**Background**

A small maker of rehabilitation equipment builds to order for single clinics. The clinics want a powered exoskeleton for the legs, so that people with paralysed legs can stand up, walk and sit down again. The wearer cannot feel or move the legs, and balances with two forearm crutches, which are part of the supply. A therapist stands by. About 20 sets a year are expected.

**Goals**

- Carry wearers of up to 80 kg, 1.60 to 1.75 m tall and 320 to 380 mm across the hips. Clinic staff refit it with hand keys.
- Rise from and sit on a chair with hips and knees bent to 90°.
- Walk in steps of 0.4 m, one every 2 s.
- Run for 2 h on a charge at an average of 150 W, from its own 48 V supply.
- Let the wearer give commands without letting go of the crutches.
- Keep the cost of parts and materials below about 20,000 euros a set.

**Constraints**

- Mass with crutches: 20.5 kg at most.
- Width without crutches: 700 mm at most, at every setting.
- No knee may be forced more than 5° past straight.
- If power fails, the wearer must stay standing, and one helper must then be able to seat them with both hands free.
- An emergency stop must work even if the software has failed.
- Surfaces against the wearer stay below 43 °C, the IEC 60601-1 limit for long contact, in a room at 25 °C.
- Each crutch must bear half the weight of wearer and frame, about 500 N.
- It is worn over flat shoes with 25 mm soles, about 80 mm wide at the heel and 100 mm at the ball.
- Indoor use; it is wiped down between wearers.

The designer's answer:

## What a paralysed wearer asks of the joints

**1. Rising sizes the knees.** About 70 kg of wearer and 13 kg of frame lie above the knees: 814 N. With that weight 250 mm behind the knees, each needs 814 × 0.25 / 2 = 102 N m. I choose drives of 40 N m rated and 82 N m peak, so the arms must relieve a fifth of the load through the crutches. Bigger gear sets would add mass at four joints for a few seconds' use.

In swing, the wearer's leg counts as 5 kg at the foot. Raised 30°, it asks 5 × 9.81 × 0.78 × sin 30° = 19 N m of the hip. The rest of the 40 N m is for the frame's own leg and for acceleration.

**2. Hips and knees are driven; ankles are sprung.** Driven ankles would push off better, but each drive has over 1.1 kg of bought parts alone, here at the end of a swinging leg. The ankle only has to lift the toe and resist forward lean, which springs can do.

## Getting a drive beside each joint

**3. The motor lies along the limb.** Motor, brake and encoder are 122 mm long. Stacked on the joint's axis they would end 166 mm from the link instead of the pod's 80 mm, and the widest setting would be about 800 mm across. A bevel pair turns the drive through 90° and keeps it near 630 mm standing.

**4. One module serves all four joints.** This suits 20 sets a year and the cost aim: one set of spares and no second gearbox.

- **Ratio:** 36/18 bevel teeth and a 100 to 1 strain wave set give 200 to 1. A 50 to 1 set of the same size carries only about 25 N m.
- **Torque:** the motor's 0.34 N m × 200 = 68 N m, so 40 N m needs 59% efficiency.
- **Speed:** 130 W at 0.34 N m is 3,650 rpm, or 109°/s at the joint. A 55° knee stroke in 0.9 s peaks near 96°/s.
- **Output:** a 60 × 76 × 8 crossed roller ring takes thrust and tilting in 8 mm of width. Two 5 mm dowels on a 46 mm circle could carry the peak alone, at 82,000 / 46 = 1,780 N each.
- **Flexspline:** its eight M3 screws slip at about 60 N m on bare faces, below the peak. A friction foil raises that to about 200 N m.

**5. Losing power locks the joints.** Each motor has a spring-applied brake: 0.4 × 200 = 80 N m at the joint before friction. A knob in the pod's rear wall releases it, and a ball plunger keeps it released, so the helper has both hands free.

A hardened pin in an arc slot limits travel: hip 30° back to 120° forward, knee 0 to 100°. It meets rubber at the end of the range and metal 2° later. Hip and knee, left and right, need different slots, so a clocking pin keeps each flange to its own joint and leg.

## Fitting one frame to many bodies

**6. Bolted slides replace sets of links.** A thigh is about 0.245 of body height, so 1.60 to 1.75 m means 392 to 429 mm. The thigh sets from 390 to 430 mm and the shank from 350 to 450 mm, in 10 mm steps with four M5 screws. The harness sets from 328 to 408 mm inside, and a pair of 4 mm foam pads, not in the model yet, will fit it to 320 mm; the lumbar plate comes off to reach the M6 screws that set it. One step narrower, the foot plates on the longest legs would pass only 13 mm apart and could trip the wearer; here they pass 33 mm apart.

The struts are 40 × 10 mm in 7075. At peak torque the section through two countersunk holes sees 82,000 / 2,020 = 41 MPa. Sideways it is only about a quarter as strong, so that reserve is not idle.

**7. Shells lie where the frame pushes.** In rising it pushes the thigh from behind and the shin from in front. Rigid shells go there, with webbing opposite, so nothing rigid is trapped behind the knee in sitting.

The shin takes 82,000 / 102 = 804 N at peak. Across the band's three screw holes that gives 804 × 58.5 / 223 = 211 MPa, too near the yield of 6061, so the band is 5 mm 7075. A shin plate under 8 mm of foam spreads the rated 392 N over about 125 × 93 mm: 34 kPa.

Both hips react on the trunk with 164,000 / 189 = 868 N at belt height, through a 5 mm lumbar plate with the belts round it.

## Feet that lift and lean

**8. Each ankle has two different springs.** The rear coil gives about 215 N at 16 mm from the pin: 3.4 N m, against about 2 N m for foot, shoe and plate. The front one carries the lean with 36 N m at 22°, where its lever has grown to about 20 mm: 1,800 N. The same coil pressed solid gives only about 530 N, so 24 nested pairs of disc springs go there.

The heel wall flares from 92 to 113 mm inside, to follow the shoe.

## Power, heat and commands

**9. The battery rides behind the pelvis,** off the swinging legs. Four motors at 7.4 A draw 29.6 A in rising. The battery gives 35 A for 10 s, behind a 30 A fuse.

- Power and a five-wire bus run to each hip and on to each knee. Clamps hold them in the pack and pods, with free loops behind the joints.
- The stop button has two contacts. One cuts the motor supply. The other drops a line that shuts bridge and brake circuits on every joint board without the processor.
- The pods lose heat through the bare links, which the wearer may touch. A thermistor on each upper link gives a warning at 39 °C and keeps the drives off from 41 °C.

**10. Commands sit on the crutches.** A step button in each handle's end lies under the thumb, and a radio board saves a cable to the pack. Held together for 2 s, the two buttons make a seated wearer rise and a standing one sit. The mode dial and start button need a hand off the handle, so they are left to the therapist. With 500 N at 70 mm out, the 22 mm tube sees up to about 115 MPa at the top hole for leg length.

## Making 20 sets a year

No piece made to drawing needs its own mould or die.

- **Milled 7075:** links, hip blocks, gear housings, ankle fittings. The links' pockets have 6.5 mm corners for one cutter.
- **Turned 7075:** hubs, flanges and clamp rings; slots and holes follow.
- **Milled 6061:** pod bases, gear caps and motor mounts.
- **42CrMo4:** shafts, ankle posts and plungers, for small sections under high load.
- **Laser-cut and bent:** cuff bands, with inside radii of 40 mm or more because 7075-T6 cracks in tight bends; 5052 battery hoop.
- **Welded:** 5052 heel wall to 6061 foot plate, both weldable.
- **Powder-printed PA12:** pod covers, back case, clamps and crutch fittings, with bosses and ribs built in.
- **Cut or sewn:** pads, gaskets, belts and straps.
- **Bought:** motors, brakes, gears, bearings, battery, switches, buckles.

## Assembly and service

1. Fit seal, roller ring, flange and hub to each upper link, then flexspline, pod base and gear housing.
2. Add circular spline, input shaft and gear cap. Fit the joint board, then slide in the motor group.
3. Build the pelvis and bolt on hips, thighs, knees and shanks in turn.
4. Build each ankle on its lower link, then add the foot.
5. Fit pack, cables, back case, pod covers, cuffs and harness.
6. Build the crutches.

For service, unscrew the release knob before lifting a cover. Two M4 screws then free the motor group from the gear cap.

## Check against the brief

- **Wearer's size:** met for average proportions only, with no thigh length to spare at 1.75 m, so longer thighs there need a longer slide; 390 to 430 mm thighs, 328 to 408 mm hips. Hips of 320 mm wait for the foam pads. Hand keys are enough for every setting. At the narrowest setting with the longest legs, the foot plates pass 33 mm apart. The loaded frame bends sideways, so walking must show whether enough of that is left.
- **80 kg, rising:** to be tested; it depends on the arms taking a fifth.
- **90° at hip and knee:** met; 120° and 100°. The pack reaches 240 mm behind the hip axis, so the wearer sits forward on the chair.
- **Steps:** to be tested; speed margin is about 14% at rated torque.
- **2 h at 150 W:** missed as an unbroken run. The battery's 48 × 6.4 = 307 Wh gives 2.05 h with no allowance for ageing or for the charge kept back to sit down, so even a new battery may fall short, and heat is estimated to stop the drives after about 40 minutes. Will the buyer accept such runs with pauses, and somewhat under 2 h in all? Otherwise the pods need more cooling and the pack more cells, both adding mass.
- **Mass:** missed; about 23.6 kg estimated against 20.5 kg. Four full drives with brakes are the price of one common module. Will the buyer accept it? Otherwise 3.1 kg must come out of drives and links.
- **Width:** met standing and seated, with about 630 and 660 mm of the 700 allowed at the widest setting. Both legs raised straight to the hip stops would spread to about 715 mm; neither walking nor sitting asks for that, but the software still has to bar it.
- **Knee past straight:** to be tested on a wearer; the joint meets metal at 2°, but pads and straps also give.
- **Power failure, emergency stop:** missed in part; brakes and stop are provided, to be tested with a loaded frame, but one helper cannot yet seat the wearer safely. Once released, the joints are slowed only by friction, so each joint board needs a relay that shorts the motor's windings when power or the stop line drops, but only after the brake has halted the leg; the sinking speed has to be worked out.
- **43 °C:** to be tested; cut-off is at 41 °C.
- **Crutch at 500 N:** to be tested, above all the printed handle. The tube's 115 MPa leaves out the notch: the hole's edge sees two to three times as much. Its fatigue life has to be worked out, and the wall thickened if that falls short.
- **Commands:** met for stepping, rising and sitting, all from the step buttons under the thumbs; mistaken presses have to be tested.
- **Shoes:** met; 92 mm at the heel for shoes of 80, 113 mm in front for 100, and a heel wall that just covers the 25 mm soles.
- **Wiping down:** missed in part, and to be tested. The pack has gaskets, but the pods have open slots at the release knobs. Each needs a rubber lip, so soft that the ball plunger still holds the knob at both ends; that has to be checked.
- **Cost:** not costed, so 20,000 euros isn't shown and the parts have to be priced before release; the common drive, catalogue gears and mould-free pieces serve it.

## What comes next

The model that follows doesn't have the 4 mm foam pads for 320 mm hips, the relays on the joint boards, the lips at the knob slots or any change that the buyer's answers may bring.

1. Release waits for slow seating, and for every test and sum left open above, also the tests of clearance between the feet and of commands by thumb.
2. It also waits for the buyer's two answers.
3. The foam pads and the lips at the knob slots must also come before release, the lips in time for the wiping test.

design.py (build123d, millimetres) builds the pieces and their assembly, and ends with product, the parts list, where each made piece names the folder of its shop programs. Its other words: bodies: what moves as one, the first standing still; joins: how the copies of a body hold; joints: a tree, each at 0 in the pose drawn; stops: copies that meet at the end of a range; couples: gears, screws, belts and cables; followers: pushed along until they touch; springs: their two ends; order: each copy with the way it comes from, and how far; show: about six seconds of the product at work; carries: the load of its use; yearly: how many are made in a year; spec: the ratings, loads, sizes and flows of such a product; drives: what moves each axis; tools: tool points with their payload; balances: it walks, flies, swims or balances; harnesses: wires and cables with their ends, holds and runs, cut to length. Part 1 of 5:

FILE: design.py
"""Lower limb rehabilitation exoskeleton: driven hips and knees, sprung ankles, a back pack and two forearm crutches."""
import math

from build123d import *


# X is forward, Y the wearer's left. A leg's pieces are drawn about their joint: X runs down the limb, Z outboard.
RIGHT, LEFT = -1, 1
SIDES = {RIGHT: "right", LEFT: "left"}

# Skeleton
THIGH, SHANK, ANKLE_Z = 410, 370, 86
HIP_Y = 192  # middle of the pelvis to the inboard face of the thigh's upper link
CANT = 5  # the legs close toward the feet
HIP_POSE, KNEE_POSE = -6, 5
ANKLE_POSE = KNEE_POSE - HIP_POSE
HIP_RANGE, KNEE_RANGE, ANKLE_RANGE = (-30, 120), (0, 100), (0, 22)  # the knee stops at straight, as the wearer's does
RATED_TORQUE, PEAK_TORQUE = 40, 82  # N m at hip and knee

# Screws and fits
PITCH = {2.5: 0.45, 3: 0.5, 4: 0.7, 5: 0.8, 6: 1, 22: 1}
CLEAR = {2.5: 2.9, 3: 3.4, 4: 4.5, 5: 5.5, 6: 6.6}
CAP_HEAD = {2.5: 4.5, 3: 5.5, 4: 7, 5: 8.5, 6: 10}
COUNTERBORE = {3: 6, 5: 9.5}
SUNK_HEAD = 2.24  # ISO 10642 head, in diameters
LEAD = 0.5  # lead-in chamfer
SLIP = 0.03  # a pilot's clearance, off the shaft
PRINT_FIT = 0.5  # clearance in a sintered bore

# Output bearing, flange, stop and hub
RING_BORE, RING_OD, RING_W, RING_PITCH, ROLLER = 60, 76, 8, 67, 3  # slim crossed roller ring 60 x 76 x 8
FLANGE_OD, FLANGE_BORE, FLANGE_T, FLANGE_RELIEF, FLANGE_PCD = 96, 65, 6, 68, 87
NIP = 0.15  # flange and disc stand off by twice the ring's width tolerance, so that their screws squeeze it
STOP_R, STOP_W, STOP_DEEP, STOP_PAD = 36.5, 5.5, 4, (6, 3)
STOP_SPARE = 1.5  # degrees of slot past the range: the pin meets its pad where the range ends, and metal 2 degrees on
CLOCK_PIN, CLOCK_PIN_L, CLOCK_PIN_HOLE, CLOCK_R, CLOCK_PEG = 3, 28, 3.1, 44.5, 5  # keeps a flange to its own joint and leg
HUB_PCD, HUB_LOW, HUB_SEAL, HUB_RECESS, HUB_DISH, HUB_DISH_Z = 46, -9, 65, 53, 34, -2
MAGNET_BORE, MAGNET_Z, MAGNET_H = 58, 20, 4
CLAMP_RING_OD = 64
SEAL_OD, SEAL_Z, SEAL_W = 72, 9, 4
DOWEL, DOWEL_L, DOWEL_IN = 5, 14, 8

# Strain wave cup set, size 20
WAVE_RATIO, SPLINE_OD, SPLINE_W, SPLINE_PCD, CUP_OD, CUP_WALL = 100, 70, 7.5, 62, 50.4, 0.6
CUP_Z, CUP_BOSS, CUP_BOSS_T, CUP_BORE, CUP_PCD = 11, 32, 4.2, 16, 24
SPLINE_Z, WAVE_TOP, WAVE_HUB, WAVE_BORE = CUP_Z + 21.3, CUP_Z + 33.5, 21, 9
WASHER_LOW, WASHER_TOP = 5, 17.5
FOIL_T = 0.2  # on this friction foil the cup's eight M3 carry 200 N m; on bare faces they slip at 60

# Gear housing and cap
HOUSING_OD, HOUSING_PCD, HOUSING_LUG, HOUSING_LOW, HOUSING_TOP = 78, 86, 9, 14, 38
HOUSING_ROOM, HOUSING_ROOM_TOP, HOUSING_THROAT, HOUSING_GAP = 68, 25, 54, 0.3
CORD, GLAND_D, GLAND_DEEP = 1.5, 74.4, 1.2
READER_Z, READER_NOSE, READER_SCREWS = 23, 6, [(52, 0), (60, 0)]
READER_CORD, READER_GLAND, READER_GLAND_X = 1, 7.5, 37.7
CAP_FLANGE, CAP_RECESS, CAP_ROOM, CAP_TOWER, CAP_ROOF, CAP_BOSS, CAP_TOP = 46, 43.3, 40, 45, 71, 22, 75
CAP_NECK, CAP_PAD_W, CAP_PAD_X, CAP_FACE = 28, 60, 38, 47
CUTTER_R, LUG_ROOT = 6.5, 4.5  # inside corners of milled outlines

# Bevel stage and shafts; places along the motor count from the joint's axis
MODULE, PINION_TEETH, WHEEL_TEETH, TOOTH_FACE, BACKLASH = 1, 18, 36, 6, 0.08
MOTOR_Z = 55
BALL_688, BALL_686 = (8, 16, 5), (6, 13, 5)  # bore, outside, width
SHIM_T, WHEEL_SHIM, PILOT_SHIM, PINION_SHIM = 0.5, (13, 15.9), (10.5, 12.9), (6.1, 10)  # picked to set the mesh and the end float
SLEEVE_OD, SLEEVE_L, TOP_BEARING_Z = 10.5, 11, 68
KEY_L = 8  # parallel keys and their seats to DIN 6885
WAVE_KEY = dict(shaft=WAVE_BORE, w=3, seat=1.8, way=1.4, z=38.3)
WHEEL_KEY = dict(shaft=BALL_688[0], w=2, seat=1.2, way=1, z=61.5)
PINION_BORE, PINION_HUB, PINION_PIN_X, PINION_SHAFT_X = 6, 14, 24, 14
PINION_SEAT = BALL_688[0] + 0.01  # m5, in bearings with C3 clearance
CROSS_PIN, CROSS_PIN_L = 2, 12  # ISO 8752: shears at 8.4 N m on a 6 mm shaft, and the motor's peak is 0.7
COUPLING_D, COUPLING_X, COUPLING_HUB, COUPLING_TENON = 16, (53, 70), 6, (4, 2)  # Oldham; a tenon's width and height
MOUNT_NOSE, MOUNT_SPIGOT, MOUNT_SEAT_END, MOUNT_THROAT, MOUNT_ROOM, MOUNT_EAR_X = 29, 21, 50, 13.5, 52, 55
MOUNT_EARS, MOUNT_SCREWS, MOUNT_SCREW_SEAT = (62, 18), [(0, -25), (0, 25)], 64
MOTOR_D, MOTOR_X, MOTOR_PILOT, MOTOR_PCD, MOTOR_SHAFT, FLAT = 40, (73, 164), 22, 30, 6, 2.5
BRAKE_D, BRAKE_END, BRAKE_PCD, ENCODER_END = 37, 184, 31, 195
LEADS_OUT, MOTOR_LEADS_X = (11.5, 20.5), 150  # above and beside the motor's axis
YOKE_X, YOKE_RING, YOKE_ARM, YOKE_ARM_D, YOKE_PIVOT, YOKE_SWING = 168.5, (39, 43, 4), 39, 6, 2, 6  # the brake's hand release
KNOB, KNOB_THREAD = (12, 7.5), 8  # DIN 464 M3
DETENT, DETENT_BALL, DETENT_STROKE, DETENT_BOSS = (8, 16), 4.5, 1.5, 13  # the ball plunger that keeps the release set
DETENT_AT, DETENT_Z = (YOKE_X - 1, 35), MOTOR_Z + 3.4  # the yoke's arm passes under the ball's centre

# Links
LINK_T, LINK_W, LINK_TAIL, CHANNEL_Z, POCKET_FLOOR = 16, 98, 52, 8, 2
BAR_W, BAR_T, BAR_PLAY, DISC_D, DISC_DISH, DISC_Z = 40, 10, 0.1, 80, 32, -17
KNEE_STEP = CHANNEL_Z - BAR_T - DISC_Z  # the shank's pod stands this much further out than the thigh's
SLIDE_PITCH, SLIDE_Y = 10, 10  # two rows of M5 set the thigh from 390 to 430 and the shank from 350 to 450: wearers of 1.59 to 1.76 m
THIGH_SLIDE = 20  # each way; the thigh's cuff goes with the lower link
THIGH_LINK = dict(wide=150, tail=195, end=304, channel=135, bar=160, bolts=(256, 276), row=(236, 7), base=(222, 253, 284),
                  pocket=[(50, 5), (129, 5), (129, 24), (160, 24), (160, 38), (126, 38), (112, 44), (50, 44)],
                  window=(141, 208), pod=355, cover=(38, 138), travel=HIP_RANGE, flexes=-1, clock=101)
SHANK_LINK = dict(wide=85, tail=140, end=275, channel=110, bar=132, bolts=(146, 186, 226), row=(166, 11), base=(172, 222, 250),
                  pocket=[(50, 6), (104, 6), (104, 35), (84, 44), (50, 44)], window=(116, 158), pod=330, cover=(38, 192),
                  travel=KNEE_RANGE, flexes=1, clock=104)
WINDOW_W = 30

# Pods
POD_W, POD_TOP, POD_EDGE, POD_WALL = 102, 80, 20, 2
FLOOR_Z, RIM_Z, RIM_W = LINK_T + 2, LINK_T + 7, 3
COVER_BOSS, COVER_BOSS_R, COVER_END_ANGLE = 9, 43, 50
COVER_SCREW_SEAT = 12  # under the heads that lie in the upper link
BADGE_D, BADGE_T, BADGE_SUNK, BADGE_RING = 54, 0.5, 1.5, 62
WELL, WELL_Z = (36, 22, 9), MOTOR_Z - 3  # a finger's room round the brake's knob, sunk in the rear wall against knocks
VENT_D, VENT_AT, END_VENT_TILT = 6, (66, 38), 50
LIFT_NOTCH, LIFT_NOTCH_FLOOR = (24, 9, 3), (96, 98)  # at the seam of a pod's upper end; inside and outside diameter of its floor
BASE_WINDOW = (52, 100, 9, 31)  # over each of the link's pockets
PROBE, PROBE_AT = (12, 6, 4), (72, -24)  # the link's thermistor
BOARD_T, JOINT_BOARD, JOINT_BOARD_X, JOINT_BOARD_Z, BOARD_EDGE, STANDOFF_D = 1.6, (110, 66), 160, LINK_T + 6, 4, 4.2
THERMAL_PAD, THERMAL_PAD_AT = (36, 20), (156, 17)
POWER_D, DATA_D = 6.2, 3.5
CLAMP, CLAMP_SCREWS, CLAMP_WAYS, CLAMP_SQUEEZE = (30, 10, 9), 11, 4, 0.6
CLAMP_Y, CLAMP_IN_X, CLAMP_OUT_X, CLAMP_SOLE_X = 41, 66, 250, 267
NOTCH = (19, 7.5)

# Cuffs: a shell on the side that bears the wearer in rising, behind the thigh and before the shin, and a strap on the other
# Radius inside the band, place on the limb, degrees round it, radius of the strap's bow, screws along the limb, 1 if the shell is behind
THIGH_CUFF = dict(r=90, x=215, wrap=110, bow=80, screws=(-20, 20), behind=1)  # clears the pack at the hip's rear stop on the shortest thigh
SHANK_CUFF = dict(r=56, x=102, wrap=140, bow=58, screws=(-26, 0, 26), behind=-1)
BAND_H, BAND_T, BAND_FLAT, BAND_KINK, BAND_TAB, BAND_BAR, BAND_SLOT = 70, 5, 32, (40, 20), 16, 7, (5, 52)
BAND_WINDOW, BAND_RAIL = (62, 104), 17  # the thigh band's: from and to, in degrees round the bow, where the bending has halved
SHIN_X, SHIN_T, SHIN_PAD_T = (45, 170), 3, 8  # the shin plate spreads the rated torque's 392 N at 34 kPa
PAD_T, WEB_T, STRAP_W, SCREW_RELIEF = 5, 2, 50, 12
STRAP_BEND, STRAP_SEWN, STRAP_END, STRAP_NAP = 12, 30, 10, 0.5  # the nap of hook and loop lies between two layers
CUFF_BRACKET, CUFF_CORNER, STRAP_CORNER, PAD_OVER = (BAND_H, BAND_FLAT, 16), 8, 2.5, 3

# Ankle and foot; heights of the springs count up from the pin
ANKLE_W, ANKLE_TOP, ANKLE_OUT, ANKLE_PIN, ANKLE_PIN_L = 58, -46, 34, 10, 32
ANKLE_SCREWS, ANKLE_DOWEL = [(-19, 0), (-31, 0)], [(-40.5, 0)]
BUSH_OD, BUSH_L, BUSH_FLANGE, BUSH_WALL, BUSH_FLOAT = 12, 7, 18, 1, 0.1
POST_T, POST_W, POST_WING, POST_PAD, POST_PAD_X, POST_BACK, POST_BOLT_PITCH = 14, 18, 26, 28, 61, 12, 15
POST_Z = CHANNEL_Z + BUSH_WALL + POST_T / 2
SPRING_Y, SPRING_Z, SPRING_BORE, SPRING_FLOOR = 16, 21, 18.5, 6.3
REAR_SPRING, FRONT_SPRING = dict(seats=(12.5, 54), top=58, stem=8), dict(seats=(9.5, 65.4), top=68.5, stem=9)
SPRING_OD, SPRING_WIRE, SPRING_COILS, SPRING_FREE = 15, 2.5, 9, 51  # behind the pin: lifts the toe with 3.4 N m
# Ahead of the pin, 57.6 long when free: 9 N m at 10 degrees, 36 at 22. A disc works from 0.16 to 0.53 of its cone's height
DISC_SPRING, DISC_PAIRS = (9.2, 18, 1), 24
SEAT_WASHER, SEAT_WASHER_T = (8, 14), 0.5  # its thickness sets the angle at which the discs take up
PLUNGER_NOSE, PLUNGER_COLLAR, PLUNGER_CROWN, PLUNGER_ROOT, PLUNGER_PLAY = 7.4, 2.5, 16, 0.5, 0.2
SPRING_CAP_THREAD, SPRING_CAP_IN, SPRING_CAP_HEAD, SPANNER_HOLE, SPANNER_DEEP, SPANNER_PCD = 22, 9, 24, 2.5, 2, 16
FOOT_BRACKET, FOOT_BRACKET_TOP, FOOT_SCREW = (58, 24, 30), 40, (21.5, 6)
TREAD_T, SOLE_T, FILM_T, FOOTBED_T, KEY_HOLE = 3, 6, 0.5, 2, 6
SOLE_Z = TREAD_T + SOLE_T
SOLE = [(-74, -114, 50), (152, -133, 65), (188, -66, 42), (160, 0, 55), (62, 0, 60), (28, 14, 30), (-74, 14, 32)]
FOOTBED = [(-65, -106, 42), (146, -124, 55), (177, -66, 32), (154, -9, 35), (-65, -28, 42)]
HEEL_AT, HEEL_R, WALL_FLARE, WALL_L, WALL_H, WALL_T, SHEET_CORNER = (-22, -67), 46, 5, 126, 28, 2, 4  # shoes 92 wide at the heel, 113 in front
FOOT_STRAP_W, FOOT_STRAP_T, FOOT_STRAP_X, FOOT_SLOT, FOOT_SLOT_TOP = 38, 1.5, {"Foot strap": 28, "Toe strap": 73}, (40, 3), 22
TAIL_X, TAIL_W, JUNCTION = 36, 12, (16, 9, 10)  # the sole sensor's way out

# Pelvis; heights count from the hip axis
BRACKET_W, BRACKET_BOLTS = 44, (115, 152)
BLOCK = [(-72, 100, 4), (28, 106, 5), (36, 170, 6), (-72, 170, 10)]  # 25 mm and more from the raised thigh, for fingers
BLOCK_TOP, BLOCK_Y, BLOCK_T, BLOCK_EDGE = 170, 212, 22, 3
BLOCK_HOLLOWS, BLOCK_FLOOR = [(-66, -28, 151, 165, 6), (-17, 17, 123, 145, 6)], 4
PELVIC_W, PELVIC_T, PELVIC_R, PELVIC_Z, PELVIC_Y, PELVIC_X = 40, 10, 50, 126, 191, -140
PELVIC_START, PELVIC_END, PELVIC_BACK_BOLTS = -33, 18, (30, 60)  # set narrowest, where the longest legs' feet still pass each other
PELVIC_SIDE_BOLTS = [(x, z) for x in (-42, -63) for z in (-11, 11)]
CROSSBAR, CROSSBAR_FLOOR, CROSSBAR_ROW, CROSSBAR_SCREWS = (216, 48, 12), 9, (30, 8), (85, 13)
CROSSBAR_EARS, CROSSBAR_EAR_Z = (14, 70), CROSSBAR_FLOOR + PELVIC_T + 0.5  # they carry the lumbar plate clear of the sliding bars
PACK_X = PELVIC_X - PELVIC_T / 2 - CROSSBAR_FLOOR

# Back pack, seen from behind: X to the wearer's right, Y up, Z rearward
CASE_W, CASE_Y, CASE_D, CASE_R, CASE_EDGE, CASE_WALL = 256, (-65, 200), 86, 45, 32, 2.5
BATTERY_RIB = (50, 35)  # width and lower edge of the ribs at the battery's ends
CASE_SCREWS, CASE_BOSS = [(x, y) for x in (-114, 114) for y in (-25, 160)], (10, 12)
PLATE_T, PLATE_GAP = 2, 0.5  # the plate closes the case's mouth
GASKET_W, GASKET_T, GASKET_FITTED, LEDGE_T = 5, 3, 2, 2.5  # closed-cell foam between the plate and a ledge in the case
PANEL_W, PANEL_T, PANEL_D, PANEL_Z = 170, 4, 38, 24  # the case's top wall is thicker round its switches
PANEL_SEAL_W, PANEL_SEAL_T, PANEL_SEAL_FITTED = 1.5, 1, 0.8  # a flat ring under each unit's collar
STOP_HOLE, SWITCH_X, CHARGE_HOLE, CHARGE_X, BUZZER_X, LAMP_X = 16, 42, 12, -42, 68, -68
BATTERY, BATTERY_Y = (170, 70, 58), -3
FOAM, FOAM_FITTED = (90, 56, 3), 2
HOOP_W, HOOP_T, HOOP_R, HOOP_FOOT, HOOP_SCREW, HOOP_WINDOW = 100, 1.5, 2, 14, (5.5, 38), (38, 66, 8)
MAIN_BOARD, MAIN_BOARD_Y, POWER_BOARD, POWER_BOARD_Y, PACK_BOARD_Z = (120, 40), 73, (120, 56), 125, 10
PACK_CLAMP = (CASE_W / 2 - CASE_WALL - GASKET_FITTED - CLAMP[1] / 2, 97)

# Harness: belts and pads follow the pelvis, from 328 to 408 wide inside; folds and hanging strap ends are left off
HARNESS_FRONT, HARNESS_Y, HARNESS_R, HARNESS_T = 110, 169, 75, 5
HARNESS_BACK = PACK_X + CROSSBAR_EAR_Z
PELVIC_PAD_Z, WAIST_Z, LAP_Z, LAP_T = (-85, 148), (164, 214), 55, 3
BELLY_PAD, BACK_PAD, SIDE_STAY, STAY_T, PANEL_TOP = (150, 270), (150, 70), (75, 110), 4, 206
LUMBAR_W, LUMBAR_Z, LUMBAR_T, LUMBAR_SCREW = 120, (LAP_Z - STRAP_W / 2, WAIST_Z[1]), 5, (45, 28)
LUMBAR_WINDOWS = [(-38, 38, 44, 84), (-32, 32, 174, 202), (-24, 24, 104, 138)]  # clear of both rows of screws
BUCKLE, BUCKLE_GRIP, PAD_CORNER = (72, 58, 11), 12, 20
WAIST_BUCKLE, WAIST_BAR, WAIST_TAIL = (88, 60, 13), 30, 40  # the belt doubles back round each bar, and runs on for these degrees

# Crutches: Z runs up the main tube from its lower end, the grip points along X
CRUTCH_POSE = {RIGHT: dict(tip=(388, -556), lean=23.6, toward=130.6, grip=124, hole=5, arm=1),
               LEFT: dict(tip=(334.2, 211), lean=14.7, toward=233, grip=268, hole=8, arm=0)}
TUBE_D, TUBE_WALL, INNER_D, INNER_WALL = 22, 1.2, 19, 1.5
TUBE_STRAIGHT, TUBE_BEND, TUBE_BEND_R, TUBE_TOP = 522, 15, 90, 62
SNAP_D, SNAP_HOLE, SNAP_FIRST, SNAP_PITCH, SNAP_COUNT, SNAP_TOP = 6, 6.3, 55, 25, 10, (26, 44)
LOWER_TUBE, LOWER_SNAP, UPPER_TUBE, UPPER_SNAP = 635, 615, 136, 24
TIP_D, TIP_NECK, TIP_H, TIP_FLOOR, TIP_EDGE, TIP_BORE, TIP_GROOVES = 40, 28, 56, 12, 5, 18.5, (9, 15)
COLLAR_D, COLLAR_H, COLLAR_LIP = 26, 10, 5
GRIP_Z, GRIP_L, GRIP_D, GRIP_SLEEVE, GRIP_SLEEVE_Z, GRIP_BOLTS = 465, 125, 32, 36, (412, 490), (420, 434)
GUSSET, NUT_POCKET = (42, 416, 12), (7.3, 3)  # reach, foot and thickness of the web under the handle; flats and depth of a nut's hexagon
THUMB_D, THUMB_L, THUMB_BEZEL, THUMB_SUNK = 12, 11, 15, 4  # the step button in the handle's end
WIRE_WAY, WIRE_WAY_D = [(50, 0), (3, -13.5), (-GRIP_SLEEVE / 2, -13.5)], 4  # from it round the tube to the box
BOX, BOX_Z, BOX_WALL, BOX_R, LID_T, LID_SCREW_X = (110, 36, 19), 465, 2, 7, 3, 49
CRUTCH_BOARD, CRUTCH_BOARD_X, CRUTCH_BOARD_Z, CRUTCH_BOARD_HOLES = (72, 30), 8, 10, [(-25, 10.5), (17, -10.5)]
BUTTON_X, BUTTON_D, KEY_GUARD = (-16, -1, 14), 8, (11.5, 14.5, 3)  # each guard stands higher than its key
ARM_CUFF_R, ARM_CUFF_WALL, ARM_CUFF_Z, ARM_CUFF_GAP, ARM_SOCKET, ARM_BOLT = 42, 4, (36, 74), 56, (29, 34), 14
ARM_BEAD, ARM_RIB, ARM_HEAD = (2, 5), 6, (8.5, 2.4)
ARM_KNUCKLE_AT, ARM_KNUCKLE, ARM_RIVET = (8, 25), (11, 38), (6, 42)  # diameter and span of a knuckle and its rivet, printed solid
COMMAND, COMMAND_Z, COMMAND_X, COMMAND_TILT, COMMAND_R, COMMAND_SLEEVE = (140, 54, 20), 318, 55, 6, 12, 29
DIAL_X, DIAL_D, START_X, START_D, START_GUARD, COMMAND_SCREWS = -28, 38, 48, 30, (31, 36, 12), [(8, -20), (8, 20)]

# Pins of the plugs, from pin 1 on
POWER_PINS, BUS_PINS, BRAKE_PINS = ["GND", "+48V"], ["+12V", "CANH", "CANL", "GND", "RUN"], ["+48V_BRAKE", "BRAKE"]
PHASE_PINS, HALL_PINS = ["PHASE_U", "PHASE_V", "PHASE_W"], ["+5V", "HALL_U", "HALL_V", "HALL_W", "GND", "MOTOR_TEMP"]
ENCODER_PINS, READER_PINS = ["+5V", "ENC_A", "ENC_B", "GND"], ["+5V", "CLOCK", "DATA", "SELECT", "GND"]
SOLE_PINS, LINK_PINS = ["+3V3", "HEEL", "BALL", "TOE"], ["+12V", "RELAY", "VSENSE", "RUNNING", "GND", "BUZZER", "WARNING", "RUN"]
COMMAND_PINS, THUMB_PINS = ["MODE", "GND", "START", "GND"], ["STEP", "GND"]
STOP_PINS, PROBE_PINS = ["COIL", "+12V", "+12V", "RUN"], ["LINK_TEMP", "GND"]


# Helpers for sketches and features

def polar(pcd, count, start=0):
    return [(pcd / 2 * math.cos(a), pcd / 2 * math.sin(a)) for a in (math.radians(start + 360 * k / count) for k in range(count))]


def both(spots):
    """The spots and their mirror images across the X axis."""
    return [(x, s * y) for x, y in spots for s in (-1, 1)]


def swung(x, y, angle):
    a = math.radians(angle)
    return x * math.cos(a) - y * math.sin(a), x * math.sin(a) + y * math.cos(a)


def board_holes(size, x=0, y=0):
    return [(x + i * (size[0] / 2 - BOARD_EDGE), y + k * (size[1] / 2 - BOARD_EDGE)) for i in (-1, 1) for k in (-1, 1)]


def rounded(corners):
    """A polygon of (x, y, radius) corners."""
    arcs = []
    for before, (x, y, r), after in zip([corners[-1], *corners], corners, [*corners[1:], corners[0]]):
        p = Vector(x, y)
        u, v = (Vector(before[:2]) - p).normalized(), (Vector(after[:2]) - p).normalized()
        half = math.radians(u.get_angle(v)) / 2
        arcs.append((p + u * r / math.tan(half), p + (u + v).normalized() * r * (1 / math.sin(half) - 1), p + v * r / math.tan(half), r))
    edges = [Edge.make_three_point_arc(a, b, c) for a, b, c, r in arcs if r]
    edges += [Edge.make_line(a[2], b[0]) for a, b in zip(arcs, [*arcs[1:], arcs[0]]) if (a[2] - b[0]).length > 0.001]
    face = Face(Wire(edges))
    return face if face.normal_at().Z > 0 else -face


def oblong(x0, x1, y0, y1, r=0):
    return rounded([(x0, y0, r), (x1, y0, r), (x1, y1, r), (x0, y1, r)])


def centred(length, width, r=0, x=0, y=0):
    return oblong(x - length / 2, x + length / 2, y - width / 2, y + width / 2, r)


def hexagon(flats, x=0, y=0):
    return rounded([(x + u, y + v, 0) for u, v in polar(flats / math.cos(math.pi / 6), 6)])


def half_section(points):
    """The (radius, z) outline of a turned piece."""
    return Face(Wire.make_polygon([(r, 0, z) for r, z in points]))


def prism(sketch, z0, z1, mode=Mode.ADD, plane=Plane.XY):
    extrude(plane.offset(z0) * sketch, amount=z1 - z0, dir=plane.z_dir, mode=mode)


def rounds(spots, d, z0, z1, mode=Mode.ADD, plane=Plane.XY):
    with Locations(*[plane.location * Pos(x, y, (z0 + z1) / 2) for x, y in spots]):
        Cylinder(d / 2, abs(z1 - z0), mode=mode)


def holes(spots, d, z0, z1, plane=Plane.XY):
    rounds(spots, d, z0, z1, Mode.SUBTRACT, plane)


def tapped(spots, size, mouth, end, plane=Plane.XY):
    """Blind threads, drilled three pitches deeper."""
    holes(spots, size, mouth, end, plane)
    holes(spots, size - PITCH[size], end, end + math.copysign(3 * PITCH[size], end - mouth), plane)


def reamed(spots, d, mouth, end):
    """Blind dowel holes, drilled a millimetre deeper."""
    holes(spots, d, mouth, end)
    holes(spots, d - 0.2, end, end + math.copysign(1, end - mouth))


def cones(spots, d, mouth_d, z, way, plane=Plane.XY):
    """A 90 degree countersink or lead-in at z; the hole runs on toward way."""
    deep = (mouth_d - d) / 2
    with Locations(*[plane.location * Pos(x, y, z + way * deep / 2) * Rot(90 - 90 * way, 0, 0) for x, y in spots]):
        Cone(mouth_d / 2, d / 2, deep, mode=Mode.SUBTRACT)


def sunk(spots, size, head, end, plane=Plane.XY):
    holes(spots, CLEAR[size], head, end, plane)
    cones(spots, CLEAR[size], SUNK_HEAD * size, head, math.copysign(1, end - head), plane)


def seat(d, mouth, floor):
    """A central bore with its lead-in."""
    holes(CENTRE, d, mouth, floor)
    cones(CENTRE, d, d + 2 * LEAD, mouth, math.copysign(1, floor - mouth))


def stations(path, t):
    """Where each straight (a length) or bend (inside radius, angle) of a strip begins: X along it, Z through it."""
    found = [Location()]
    for leg in path:
        if isinstance(leg, tuple):
            r = leg[0] + t if leg[1] > 0 else -leg[0]
            found.append(found[-1] * Pos(0, 0, r) * Rot(0, -leg[1], 0) * Pos(0, 0, -r))
        else:
            found.append(found[-1] * Pos(leg, 0, 0))
    return found


def strip(path, t, width, corner=0):
    """Extrudes a bent strip, and rounds the corners of its two ends."""
    at, edges = stations(path, t), []
    for z in (0, t):
        for leg, a, b in zip(path, at, at[1:]):
            start, end = (a * Pos(0, 0, z)).position, (b * Pos(0, 0, z)).position
            if isinstance(leg, tuple):
                middle = a * stations([(leg[0], leg[1] / 2)], t)[1] * Pos(0, 0, z)
                edges.append(Edge.make_three_point_arc(start, middle.position, end))
            else:
                edges.append(Edge.make_line(start, end))
    edges += [Edge.make_line(end.position, (end * Pos(0, 0, t)).position) for end in (at[0], at[-1])]
    solid = extrude(Pos(0, -width / 2, 0) * Face(Wire(edges)), amount=width, dir=(0, 1, 0))
    tips = [(end * Pos(0, y, t / 2)).position for end in (at[0], at[-1]) for y in (-width / 2, width / 2)]
    if corner:
        fillet([solid.edges().sort_by_distance(tip)[0] for tip in tips], corner)


CENTRE = [(0, 0)]
FLANGE_SCREWS = polar(FLANGE_PCD, 8, 22.5)
HUB_SCREWS, HUB_DOWELS = polar(HUB_PCD, 6), polar(HUB_PCD, 2, 90)
CUP_SCREWS, SPLINE_SCREWS = polar(CUP_PCD, 8), polar(SPLINE_PCD, 12, 15)
HOUSING_SCREWS = polar(HOUSING_PCD, 8)[1:]
MOTOR_SCREWS, BRAKE_SCREWS = polar(MOTOR_PCD, 4, 45), polar(BRAKE_PCD, 3)
POSTS = board_holes(JOINT_BOARD, JOINT_BOARD_X)


# The drive: one module for both hips and both knees

FLANGE_LAND = RING_OD - 0.2
FLANGE_OUTSIDE = [(FLANGE_LAND / 2, 0), (FLANGE_LAND / 2 + 1, -NIP), (FLANGE_OD / 2, -NIP), (FLANGE_OD / 2, -FLANGE_T)]
FLANGE_INSIDE = [(FLANGE_RELIEF / 2, 0), (FLANGE_RELIEF / 2, -1), (FLANGE_BORE / 2, -1), (FLANGE_BORE / 2, -FLANGE_T)]


def stop_slot(link, side):
    first, last = sorted(180 - side * link["flexes"] * end for end in link["travel"])
    with BuildSketch() as slot:
        SlotArc(CenterArc((0, 0), STOP_R, first - STOP_SPARE, last - first + 2 * STOP_SPARE), STOP_W)
    return slot.sketch


def clock_spots(link, sides=SIDES):
    """The link has a hole for either leg's pin. The flange takes the pin in one, and that leg's cover has a peg over the other."""
    return [swung(CLOCK_R, 0, side * link["clock"]) for side in sides]


def stop_places(link, side):
    """Where the pin stands at each end of the range; X points on toward the pad."""
    sense = side * link["flexes"]
    return [Rot(0, 0, -sense * end) * Pos(-STOP_R, 0, 0) * Rot(0, 0, 90 * sense * way) for end, way in zip(link["travel"], (-1, 1))]


STOP_NOTCH = (0, DOWEL / 2 + STOP_PAD[0], -STOP_PAD[1] / 2, STOP_PAD[1] / 2, STOP_PAD[1] / 2)


def joint_flange(link, side):
    with BuildPart() as flange:
        revolve(half_section(FLANGE_OUTSIDE + FLANGE_INSIDE[::-1]), Axis.Z)
        for hollow in (stop_slot(link, side), *[place * oblong(*STOP_NOTCH) for place in stop_places(link, side)]):
            prism(hollow, -FLANGE_T, STOP_DEEP - FLANGE_T, Mode.SUBTRACT)
        sunk(FLANGE_SCREWS, 3, -FLANGE_T, 0)
        holes(clock_spots(link, [side]), CLOCK_PIN_HOLE, -FLANGE_T, 0)
    return flange.part


def make_right_hip_flange():
    return joint_flange(THIGH_LINK, RIGHT)


def make_left_hip_flange():
    return joint_flange(THIGH_LINK, LEFT)


def make_right_knee_flange():
    return joint_flange(SHANK_LINK, RIGHT)


def make_left_knee_flange():
    return joint_flange(SHANK_LINK, LEFT)


def make_stop_pad():
    with BuildPart() as pad:
        prism(oblong(DOWEL / 2, *STOP_NOTCH[1:]), 0, STOP_DEEP)
    return pad.part


HUB_R = (RING_BORE - 0.02) / 2  # g6
HUB_OUTSIDE = [(HUB_R - LEAD, HUB_LOW), (HUB_R, HUB_LOW + LEAD), (HUB_R, RING_W), (HUB_SEAL / 2 - LEAD, RING_W),
               (HUB_SEAL / 2, RING_W + LEAD), (HUB_SEAL / 2, MAGNET_Z)]
HUB_MAGNET_SEAT = [(MAGNET_BORE / 2 - SLIP - LEAD, MAGNET_Z + MAGNET_H), (MAGNET_BORE / 2 - SLIP, MAGNET_Z + MAGNET_H - LEAD),
                   (MAGNET_BORE / 2 - SLIP, MAGNET_Z)]
HUB_THREAD_END, CUP_THREAD_END, HUB_FLOOR = 3.5, 2.5, CUP_Z - FOIL_T


def make_output_hub():
    with BuildPart() as hub:
        revolve(half_section([(0, HUB_LOW), *HUB_OUTSIDE, *HUB_MAGNET_SEAT[::-1], (0, MAGNET_Z + MAGNET_H)]), Axis.Z)
        holes(CENTRE, HUB_RECESS, MAGNET_Z + MAGNET_H, HUB_FLOOR)
        holes(CENTRE, HUB_DISH, HUB_LOW, HUB_DISH_Z)
        seat(CUP_BORE, HUB_FLOOR, HUB_DISH_Z)
        tapped(HUB_SCREWS, 5, HUB_LOW, HUB_THREAD_END)
        reamed(HUB_DOWELS, DOWEL, HUB_LOW, HUB_LOW + DOWEL_IN)
        tapped(CUP_SCREWS, 3, HUB_FLOOR, CUP_THREAD_END)
    return hub.part


CLAMP_RING_BORE, CLAMP_RING_L = RING_BORE + 0.1, -DISC_Z - BAR_T


def make_clamp_ring():
    with BuildPart() as ring:
        rounds(CENTRE, CLAMP_RING_OD, 0, CLAMP_RING_L)
        holes(CENTRE, CLAMP_RING_BORE, 0, CLAMP_RING_L)
    return ring.part


WASHER_R = (CUP_BORE - SLIP) / 2
WASHER_OUTSIDE = [(WASHER_R - LEAD, WASHER_LOW), (WASHER_R, WASHER_LOW + LEAD), (WASHER_R, CUP_Z + CUP_BOSS_T),
                  (CUP_BOSS / 2, CUP_Z + CUP_BOSS_T), (CUP_BOSS / 2, WASHER_TOP)]
PILOT_Z, WASHER_RELIEF, WASHER_RELIEF_Z = WASHER_TOP - BALL_686[2], 10.5, 10.5


def make_cup_washer():
    """Clamps the flexspline, centres it on the hub and holds the input shaft's pilot bearing."""
    with BuildPart() as washer:
        revolve(half_section([(0, WASHER_LOW), *WASHER_OUTSIDE, (0, WASHER_TOP)]), Axis.Z)
        seat(BALL_686[1], WASHER_TOP, PILOT_Z - SHIM_T)
        holes(CENTRE, WASHER_RELIEF, PILOT_Z, WASHER_RELIEF_Z)
        holes(CUP_SCREWS, CLEAR[3], WASHER_LOW, WASHER_TOP)
    return washer.part


def housing_outline(nose=False):
    with BuildSketch() as outline:
        Circle(HOUSING_OD / 2)
        with PolarLocations(HOUSING_PCD / 2 - HOUSING_LUG / 2, 7, 45, 315):
            SlotCenterToCenter(HOUSING_LUG, HOUSING_LUG)
        if nose:
            add(oblong(0, CAP_FACE, -CAP_PAD_W / 2, CAP_PAD_W / 2))
        roots = [v for v in outline.vertices() if abs(math.hypot(v.X, v.Y) - HOUSING_OD / 2) < 0.01 and abs(v.Y) > 1]
        fillet(roots + [v for v in outline.vertices() if abs(abs(v.Y) - CAP_PAD_W / 2) < 0.01 and 0 < v.X < CAP_PAD_X], LUG_ROOT)
    return outline.sketch


SPIGOT_R = (SEAL_OD - SLIP) / 2
HOUSING_SPIGOT = [(SPIGOT_R - LEAD, HOUSING_LOW), (SPIGOT_R, HOUSING_LOW + LEAD), (SPIGOT_R, LINK_T)]
HOUSING_INSIDE = [(GLAND_D / 2, HOUSING_TOP), (GLAND_D / 2, HOUSING_TOP - GLAND_DEEP), (SPLINE_OD / 2 + 0.3, HOUSING_TOP - GLAND_DEEP),
                  (SPLINE_OD / 2, HOUSING_TOP - GLAND_DEEP - 0.3), (SPLINE_OD / 2, SPLINE_Z), (HOUSING_THROAT / 2, SPLINE_Z),
                  (HOUSING_THROAT / 2, HOUSING_ROOM_TOP)]


def make_gear_housing():
    """It stands straight on the link that holds the output bearing, through an opening in the pod base."""
    with BuildPart() as housing:
        prism(housing_outline(), LINK_T, HOUSING_TOP)
        revolve(half_section([(0, HOUSING_LOW), *HOUSING_SPIGOT, (0, LINK_T)]), Axis.Z)
        revolve(half_section([(0, HOUSING_TOP), *HOUSING_INSIDE, (0, HOUSING_ROOM_TOP)]), Axis.Z, mode=Mode.SUBTRACT)
        holes(CENTRE, HOUSING_ROOM, HOUSING_LOW, HOUSING_ROOM_TOP)
        holes(SPLINE_SCREWS, 3, SPLINE_Z, HOUSING_ROOM_TOP)
        holes(HOUSING_SCREWS, CLEAR[4], LINK_T, HOUSING_TOP)
        holes([(0, READER_Z)], READER_NOSE, HUB_SEAL / 2, HOUSING_OD / 2, Plane.YZ)
        holes([(0, READER_Z)], READER_GLAND, READER_GLAND_X, HOUSING_OD / 2, Plane.YZ)
    return housing.part


def cap_tower():
    with BuildSketch() as tower:
        Circle(CAP_TOWER / 2)
        add(oblong(0, CAP_FACE, -CAP_NECK / 2, CAP_NECK / 2))
        add(oblong(CAP_PAD_X, CAP_FACE, -CAP_PAD_W / 2, CAP_PAD_W / 2))
        fillet([v for v in tower.vertices() if abs(abs(v.Y) - CAP_NECK / 2) < 0.01], CUTTER_R)
    return tower.sketch


CAP_SEAT_END = TOP_BEARING_Z + BALL_688[2]


def make_gear_cap():
    with BuildPart() as cap:
        prism(housing_outline(nose=True), HOUSING_TOP, CAP_FLANGE)
        prism(cap_tower(), CAP_FLANGE, CAP_ROOF)
        rounds(CENTRE, CAP_BOSS, CAP_ROOF, CAP_TOP)
        holes(CENTRE, SPLINE_OD, HOUSING_TOP, CAP_RECESS)
        holes(CENTRE, CAP_ROOM, CAP_RECESS, TOP_BEARING_Z)
        seat(BALL_688[1], TOP_BEARING_Z, CAP_SEAT_END + SHIM_T)
        holes(HOUSING_SCREWS, CLEAR[4], HOUSING_TOP, CAP_FLANGE)
        holes([(0, MOTOR_Z)], MOUNT_SPIGOT, 0, CAP_FACE, Plane.YZ)
        cones([(0, MOTOR_Z)], MOUNT_SPIGOT, MOUNT_SPIGOT + 2 * LEAD, CAP_FACE, -1, Plane.YZ)
        holes([(y, MOTOR_Z) for _, y in MOUNT_SCREWS], 4, CAP_PAD_X, CAP_FACE, Plane.YZ)
    return cap.part


INPUT_COLLAR, INPUT_COLLAR_Z = 12, 30
INPUT_LOWER = [(BALL_686[0] / 2 - LEAD, PILOT_Z), (BALL_686[0] / 2, PILOT_Z + LEAD), (BALL_686[0] / 2, WASHER_TOP),
               (BALL_688[0] / 2, WASHER_TOP), (BALL_688[0] / 2, INPUT_COLLAR_Z), (INPUT_COLLAR / 2, INPUT_COLLAR_Z)]
INPUT_UPPER = [(BALL_688[0] / 2 - LEAD, CAP_SEAT_END), (BALL_688[0] / 2, CAP_SEAT_END - LEAD), (BALL_688[0] / 2, WAVE_TOP - LEAD),
               (WAVE_BORE / 2, WAVE_TOP - 2 * LEAD), (WAVE_BORE / 2, SPLINE_Z), (INPUT_COLLAR / 2, SPLINE_Z)]


def key_floor(key):
    return key["shaft"] / 2 - key["seat"]


def key_outline(key):
    with BuildSketch() as outline:
        SlotOverall(KEY_L, key["w"])
    return outline.sketch


def keyed_bore(key, z0, z1):
    seat(key["shaft"], z0, z1)
    prism(oblong(-key["w"] / 2, key["w"] / 2, 0, key["shaft"] / 2 + key["way"]), z0, z1, Mode.SUBTRACT)


def make_input_shaft():
    with BuildPart() as shaft:
        revolve(half_section([(0, PILOT_Z), *INPUT_LOWER, *INPUT_UPPER[::-1], (0, CAP_SEAT_END)]), Axis.Z)
        for key in (WAVE_KEY, WHEEL_KEY):
            prism(Pos(key["z"], 0) * key_outline(key), key_floor(key), key["shaft"], Mode.SUBTRACT, Plane.ZX)
    return shaft.part


PINION_SHAFT = [(PINION_BORE / 2 - LEAD, PINION_SHAFT_X), (PINION_BORE / 2, PINION_SHAFT_X + LEAD), (PINION_BORE / 2, MOUNT_NOSE + LEAD),
                (PINION_SEAT / 2, MOUNT_NOSE + 2 * LEAD), (PINION_SEAT / 2, MOUNT_SEAT_END), (SLEEVE_OD / 2, MOUNT_SEAT_END),
                (SLEEVE_OD / 2, COUPLING_X[0])]
SHAFT_ENDS = (COUPLING_X[0] + COUPLING_HUB - 0.2, COUPLING_X[1] - COUPLING_HUB + 0.2)
COUPLING_PIN_X = (COUPLING_X[0] + COUPLING_HUB / 2, COUPLING_X[1] - COUPLING_HUB / 2)
PINION_TAIL = [(MOTOR_SHAFT / 2 - LEAD, SHAFT_ENDS[0]), (MOTOR_SHAFT / 2, SHAFT_ENDS[0] - LEAD), (MOTOR_SHAFT / 2, COUPLING_X[0])]


def pin_holes(*places, plane=Plane.YZ):
    holes([(0, z) for z in places], CROSS_PIN, -COUPLING_D, COUPLING_D, plane)


def make_pinion_shaft():
    with BuildPart() as shaft:
        revolve(half_section([(0, PINION_SHAFT_X), *PINION_SHAFT, *PINION_TAIL[::-1], (0, SHAFT_ENDS[0])]), Axis.Z)
        pin_holes(PINION_PIN_X, COUPLING_PIN_X[0])
    return shaft.part


SLEEVE_BORE = BALL_688[0] + 0.1


def make_spacer_sleeve():
    with BuildPart() as sleeve:
        rounds(CENTRE, SLEEVE_OD, 0, SLEEVE_L)
        holes(CENTRE, SLEEVE_BORE, 0, SLEEVE_L)
    return sleeve.part


def mount_outline():
    with BuildSketch() as outline:
        Circle(MOTOR_D / 2)
        SlotOverall(*MOUNT_EARS, rotation=90)
        fillet([v for v in outline.vertices() if abs(math.hypot(v.X, v.Y) - MOTOR_D / 2) < 0.01 and abs(v.Y) > 1], CUTTER_R)
    return outline.sketch


def make_motor_mount():
    with BuildPart() as mount:
        rounds(CENTRE, MOUNT_SPIGOT - SLIP, MOUNT_NOSE, CAP_FACE)
        chamfer(mount.edges().sort_by(Axis.Z)[0], LEAD)
        prism(mount_outline(), CAP_FACE, MOUNT_EAR_X)
        rounds(CENTRE, MOTOR_D, MOUNT_EAR_X, MOTOR_X[0])
        seat(BALL_688[1], MOUNT_NOSE, MOUNT_SEAT_END)
        holes(CENTRE, MOUNT_THROAT, MOUNT_SEAT_END, MOUNT_ROOM)
        seat(MOTOR_PILOT, MOTOR_X[0], MOUNT_ROOM)
        holes(MOUNT_SCREWS, CLEAR[4], CAP_FACE, MOUNT_EAR_X)
        holes(MOTOR_SCREWS, COUNTERBORE[3], CAP_FACE, MOUNT_SCREW_SEAT)
        holes(MOTOR_SCREWS, CLEAR[3], MOUNT_SCREW_SEAT, MOTOR_X[0])
    return mount.part


# Bought parts of the drive

def make_output_bearing_outer_ring():
    r, h, mid = RING_PITCH / 2 + 0.25, ROLLER * 0.7, RING_W / 2
    with BuildPart() as ring:
        revolve(half_section([(r, 0), (RING_OD / 2, 0), (RING_OD / 2, RING_W), (r, RING_W), (r, mid + h), (r + h, mid), (r, mid - h)]), Axis.Z)
        chamfer(ring.edges().filter_by(GeomType.CIRCLE).group_by(SortBy.RADIUS)[-1], LEAD)
    return ring.part


def make_output_bearing_inner_ring():
    r, h, mid = RING_PITCH / 2, ROLLER * 0.7, RING_W / 2
    with BuildPart() as ring:
        revolve(half_section([(RING_BORE / 2, 0), (r - 0.25, 0), (r - 0.25, mid - h), (r, mid - h), (r + h, mid), (r, mid + h),
                              (r - 0.25, mid + h), (r - 0.25, RING_W), (RING_BORE / 2, RING_W)]), Axis.Z)
        chamfer(ring.edges().filter_by(GeomType.CIRCLE).group_by(SortBy.RADIUS)[0], LEAD)
    return ring.part


def make_output_seal():
    lip, rim = HUB_SEAL / 2, SEAL_OD / 2
    with BuildPart() as seal:
        revolve(half_section([(lip + 0.8, 0), (rim, 0), (rim, SEAL_W), (rim - 1, SEAL_W), (rim - 1, 1), (lip + 1.4, 1),
                              (lip + 0.7, SEAL_W - 0.5), (lip - 0.1, SEAL_W - 0.5), (lip - 0.1, SEAL_W - 1)]), Axis.Z)
    return seal.part


def make_cap_o_ring():
    with BuildPart() as ring:
        Torus((SPLINE_OD + CORD) / 2, CORD / 2)
    return ring.part


def make_reader_o_ring():
    with BuildPart() as ring:
        Torus((READER_NOSE + READER_CORD) / 2, READER_CORD / 2)
    return ring.part


def make_magnet_ring():
    with BuildPart() as ring:
        rounds(CENTRE, HUB_SEAL, 0, MAGNET_H)
        seat(MAGNET_BORE, 0, MAGNET_H)
    return ring.part


READER_END, READER_TOP = 65, 27.5


def make_angle_reader():
    with BuildPart() as reader:
        prism(oblong(HOUSING_OD / 2 + 0.2, READER_END, -6, 6, 1), FLOOR_Z, READER_TOP)
        rounds([(0, READER_Z)], READER_NOSE - 0.1, HUB_SEAL / 2 + 0.3, HOUSING_OD / 2 + 1, plane=Plane.YZ)
        holes(READER_SCREWS, CLEAR[3], FLOOR_Z, READER_TOP)
    return reader.part


def make_circular_spline():
    with BuildPart() as ring:
        rounds(CENTRE, SPLINE_OD - 0.02, 0, SPLINE_W)  # h7
        chamfer(ring.edges().filter_by(GeomType.CIRCLE), LEAD)
        holes(CENTRE, CUP_OD + 0.5, 0, SPLINE_W)
        holes(SPLINE_SCREWS, 3.5, 0, SPLINE_W)
    return ring.part


def make_flexspline():
    r, t, boss, mouth = CUP_OD / 2, CUP_WALL, CUP_BOSS / 2, SPLINE_Z + SPLINE_W - CUP_Z
    with BuildPart() as cup:
        revolve(half_section([(0, 0), (boss, 0), (boss, 1), (r - 2, 1), (r, 3), (r, mouth), (r - t, mouth), (r - t, 3.3),
                              (r - 2.3, 1 + t), (boss, 1 + t), (boss, CUP_BOSS_T), (0, CUP_BOSS_T)]), Axis.Z)
        seat(CUP_BORE, CUP_BOSS_T, 0)
        holes(CUP_SCREWS, 3.5, 0, CUP_BOSS_T)
    return cup.part


def make_wave_generator():
    race, ball, top = 21, 3.6, WAVE_TOP - SPLINE_Z
    with BuildPart() as plug:
        rounds(CENTRE, CUP_OD - 2 * CUP_WALL - 0.3, 0, SPLINE_W)
        revolve(half_section([(race - 1.4, SPLINE_W / 2), (race + 1.4, SPLINE_W / 2), (race + 1.4, SPLINE_W), (race - 1.4, SPLINE_W)]),
                Axis.Z, mode=Mode.SUBTRACT)
        rounds(polar(2 * race, 23), ball, 1, SPLINE_W - 2)  # the thin bearing's balls
        rounds(CENTRE, WAVE_HUB, 0, top)
        keyed_bore(WAVE_KEY, 0, top)
    return plug.part

def bevel_teeth(teeth, mate, back, first_gap):
    """A straight bevel rim with its apex at the origin; the flanks are involutes on the back cone."""
    cone, pressure = math.atan2(teeth, mate), math.radians(20)
    slant, pitch = MODULE * math.hypot(teeth, mate) / 2, MODULE * teeth / 2 / math.cos(cone)
    heel = lambda rise: ((pitch + rise) * math.cos(cone), MODULE * mate / 2 - rise * math.sin(cone))
    toe = lambda rise: tuple(v * (1 - TOOTH_FACE / slant) for v in heel(rise))
    involute = lambda a: math.tan(a) - a
    below = -1.8 * MODULE
    revolve(half_section([(0, toe(below)[1]), toe(below), toe(MODULE), heel(MODULE), heel(below), (heel(below)[0], back), (0, back)]), Axis.Z)

    def flank(rise, side, z):
        roll = math.acos(min(1, pitch * math.cos(pressure) / (pitch + rise)))
        half = ((math.pi * MODULE + BACKLASH) / 4 / pitch + involute(roll) - involute(pressure)) / math.cos(cone)
        return Vector(*swung(heel(rise)[0] * z / heel(rise)[1], 0, side * math.degrees(half)), z)

    def gap(z):
        a, b = [[flank(rise * MODULE, side, z) for rise in (-1.25, -0.6, 0.3, 1.2)] for side in (-1, 1)]
        return Face(Wire([Edge.make_line(a[0], a[1]), Edge.make_three_point_arc(*a[1:]), Edge.make_line(a[3], b[3]),
                          Edge.make_three_point_arc(*b[:0:-1]), Edge.make_line(b[1], b[0]), Edge.make_line(b[0], a[0])]))

    cutter = loft([gap(toe(2 * MODULE)[1]), gap(back)], ruled=True, mode=Mode.PRIVATE)
    with PolarLocations(0, teeth, first_gap):
        add(cutter, mode=Mode.SUBTRACT)


def make_bevel_wheel():
    low, top = WAVE_TOP + SLEEVE_L - MOTOR_Z, TOP_BEARING_Z - MOTOR_Z
    with BuildPart() as wheel:
        bevel_teeth(WHEEL_TEETH, PINION_TEETH, top - 1, 0)
        rounds(CENTRE, 16, low, top - 1)
        rounds(CENTRE, SLEEVE_OD, low, top)
        keyed_bore(WHEEL_KEY, low, top)
    return wheel.part


def make_bevel_pinion():
    with BuildPart() as pinion:
        bevel_teeth(PINION_TEETH, WHEEL_TEETH, 20, 180 / PINION_TEETH)
        rounds(CENTRE, PINION_HUB, 20, MOUNT_NOSE - SHIM_T)
        seat(PINION_BORE, MOUNT_NOSE - SHIM_T, 0)
        pin_holes(PINION_PIN_X)
    return pinion.part


def make_coupling_hub():
    wide, high = COUPLING_TENON
    with BuildPart() as hub:
        rounds(CENTRE, COUPLING_D, 0, COUPLING_HUB + high)
        for side in (-1, 1):
            prism(centred(COUPLING_D, COUPLING_D, y=side * (COUPLING_D + wide) / 2), COUPLING_HUB, COUPLING_HUB + high, Mode.SUBTRACT)
        seat(MOTOR_SHAFT, 0, COUPLING_HUB + high)
        pin_holes(COUPLING_HUB / 2)
    return hub.part


def make_coupling_disc():
    (wide, high), low, top = COUPLING_TENON, COUPLING_X[0] + COUPLING_HUB, COUPLING_X[1] - COUPLING_HUB
    with BuildPart() as disc:
        rounds(CENTRE, COUPLING_D, low, top - 0.2)
        prism(centred(COUPLING_D, wide), low, low + high, Mode.SUBTRACT)
        prism(centred(wide, COUPLING_D), top - high - 0.2, top, Mode.SUBTRACT)
    return disc.part


def bearing_ring(size, outer):
    bore, outside, width = size
    split = round(bore + 0.33 * (outside - bore), 1)
    with BuildPart() as ring:
        rounds(CENTRE, outside if outer else split, 0, width)
        holes(CENTRE, split + 0.3 if outer else bore, 0, width)
        chamfer(ring.edges().filter_by(GeomType.CIRCLE).group_by(SortBy.RADIUS)[-1 if outer else 0], 0.3)
    return ring.part


def make_ball_bearing_outer_ring():
    return bearing_ring(BALL_688, True)


def make_ball_bearing_inner_ring():
    return bearing_ring(BALL_688, False)


def make_pilot_bearing_outer_ring():
    return bearing_ring(BALL_686, True)


def make_pilot_bearing_inner_ring():
    return bearing_ring(BALL_686, False)


def flat_ring(size, t, screws=()):
    with BuildPart() as ring:
        rounds(CENTRE, size[1], 0, t)
        holes(CENTRE, size[0], 0, t)
        if screws:
            holes(screws, CLEAR[3], 0, t)
    return ring.part


def make_wheel_shim():
    return flat_ring(WHEEL_SHIM, SHIM_T)


def make_pilot_shim():
    return flat_ring(PILOT_SHIM, SHIM_T)


def make_pinion_shim():
    return flat_ring(PINION_SHIM, SHIM_T)


def make_friction_foil():
    return flat_ring((CUP_BORE + 0.2, CUP_BOSS), FOIL_T, CUP_SCREWS)


def parallel_key(key):
    with BuildPart() as feather:
        prism(key_outline(key), 0, key["w"])
    return feather.part


def make_wave_generator_key():
    return parallel_key(WAVE_KEY)


def make_wheel_key():
    return parallel_key(WHEEL_KEY)


def lead_outlet(side, z0, z1):
    prism(centred(7, 10, 1, LEADS_OUT[0], side * (LEADS_OUT[1] - 3)), z0, z1)


def make_motor():
    front, rear = MOTOR_X
    with BuildPart() as motor:
        rounds(CENTRE, MOTOR_D, front, rear)
        rounds(CENTRE, MOTOR_PILOT - SLIP, front - 2, front)
        for side in (-1, 1):
            lead_outlet(side, MOTOR_LEADS_X, rear - 2)
        holes(CENTRE, 21, front + 10, rear - 10)
        holes(CENTRE, MOTOR_SHAFT + 0.05, front - 2, rear)
        holes(MOTOR_SCREWS, 3, front, front + 6)
        holes(BRAKE_SCREWS, 2.5, rear, rear - 5)
    return motor.part


def make_motor_rotor():
    front, rear = MOTOR_X
    with BuildPart() as rotor:
        rounds(CENTRE, MOTOR_SHAFT, SHAFT_ENDS[1], ENCODER_END - 3)
        chamfer(rotor.edges().filter_by(GeomType.CIRCLE), 0.3)
        rounds(CENTRE, 20, front + 10.1, rear - 10.1)
        prism(oblong(FLAT, MOTOR_SHAFT, -MOTOR_SHAFT, MOTOR_SHAFT), rear, ENCODER_END, Mode.SUBTRACT)
        pin_holes(COUPLING_PIN_X[1], plane=Plane.XZ)
    return rotor.part


def make_brake():
    with BuildPart() as brake:
        rounds(CENTRE, BRAKE_D, MOTOR_X[1], BRAKE_END)
        rounds([(0, YOKE_X)], YOKE_PIVOT - 0.1, -YOKE_RING[1] / 2, YOKE_RING[1] / 2, plane=Plane.YZ)
        lead_outlet(-1, BRAKE_END - 10, BRAKE_END - 2)
        holes(CENTRE, 26, MOTOR_X[1] + 2, MOTOR_X[1] + 6)
        holes(CENTRE, 8, MOTOR_X[1], BRAKE_END)
        holes(BRAKE_SCREWS, CLEAR[2.5], MOTOR_X[1], BRAKE_END)
    return brake.part


def make_brake_yoke():
    """Tilted, it lifts the armature against the brake's springs; it has an arm to each side, for either leg."""
    bore, outside, wide = YOKE_RING
    with BuildPart() as yoke:
        rounds(CENTRE, outside, YOKE_X - wide / 2, YOKE_X + wide / 2)
        holes(CENTRE, bore, YOKE_X - wide, YOKE_X + wide)
        for side in (-1, 1):
            rounds([(YOKE_X, 0)], YOKE_ARM_D, side * (outside / 2 - 0.7), side * YOKE_ARM, plane=Plane.ZX)
            holes([(YOKE_X, 0)], 3, side * YOKE_ARM, side * (YOKE_ARM - KNOB_THREAD - 2), Plane.ZX)
        holes([(0, YOKE_X)], YOKE_PIVOT, -outside, outside, Plane.YZ)
    return yoke.part


def flatted_disc(d, z0, z1):
    with BuildPart() as disc:
        rounds(CENTRE, d, z0, z1)
        holes(CENTRE, MOTOR_SHAFT, z0, z1)
        prism(oblong(FLAT, MOTOR_SHAFT, -FLAT, FLAT), z0, z1)
    return disc.part


def make_brake_disc():
    return flatted_disc(25, MOTOR_X[1] + 2.1, MOTOR_X[1] + 5.9)


def make_motor_encoder():
    with BuildPart() as case:
        rounds(CENTRE, BRAKE_D, BRAKE_END, ENCODER_END)
        lead_outlet(1, BRAKE_END + 1, ENCODER_END - 3)
        holes(CENTRE, 22, BRAKE_END + 2, ENCODER_END - 2)
        holes(CENTRE, 8, BRAKE_END, BRAKE_END + 2)
        holes(BRAKE_SCREWS, CLEAR[2.5], BRAKE_END, ENCODER_END)
    return case.part


def make_encoder_disc():
    return flatted_disc(20, BRAKE_END + 2.5, ENCODER_END - 4)


# Links and pods

def link_outline(link):
    side = [(-LINK_W / 2, LINK_W / 2, LINK_W / 2), (link["wide"], LINK_W / 2, 30), (link["tail"], LINK_TAIL / 2, 30), (link["end"], LINK_TAIL / 2, 3)]
    return rounded([(x, -y, r) for x, y, r in side] + side[::-1])


def link_channel(link):
    return oblong(link["channel"], link["end"] + 20, -(BAR_W + BAR_PLAY) / 2, (BAR_W + BAR_PLAY) / 2, CUTTER_R)


def link_pockets(link):
    return [rounded([(x, side * y, CUTTER_R) for x, y in link["pocket"]]) for side in (-1, 1)]


def link_window(link):
    return oblong(*link["window"], -WINDOW_W / 2, WINDOW_W / 2, CUTTER_R)


def row(first, count):
    return [(first + SLIDE_PITCH * k, 0) for k in range(count)]


def slide_holes(link):
    return both([(x, SLIDE_Y) for x, _ in row(*link["row"])])


def base_screws(link):
    return [(x, 0) for x in link["base"]]


def cover_screws(link):
    x, y = swung(COVER_BOSS_R, 0, COVER_END_ANGLE)
    return both([(x, COVER_BOSS_R) for x in link["cover"]] + [(link["pod"] - POD_W + x, y)])


def deep_cover_screws(link):
    """Those that pass through the upper link; none lies under a cuff."""
    return [(x, y) for x, y in cover_screws(link) if x < link["wide"]]


FLANGE_THREAD_END, HOUSING_THREAD_END, READER_THREAD_END, CLOCK_PIN_END = 7, 5, 10, 24
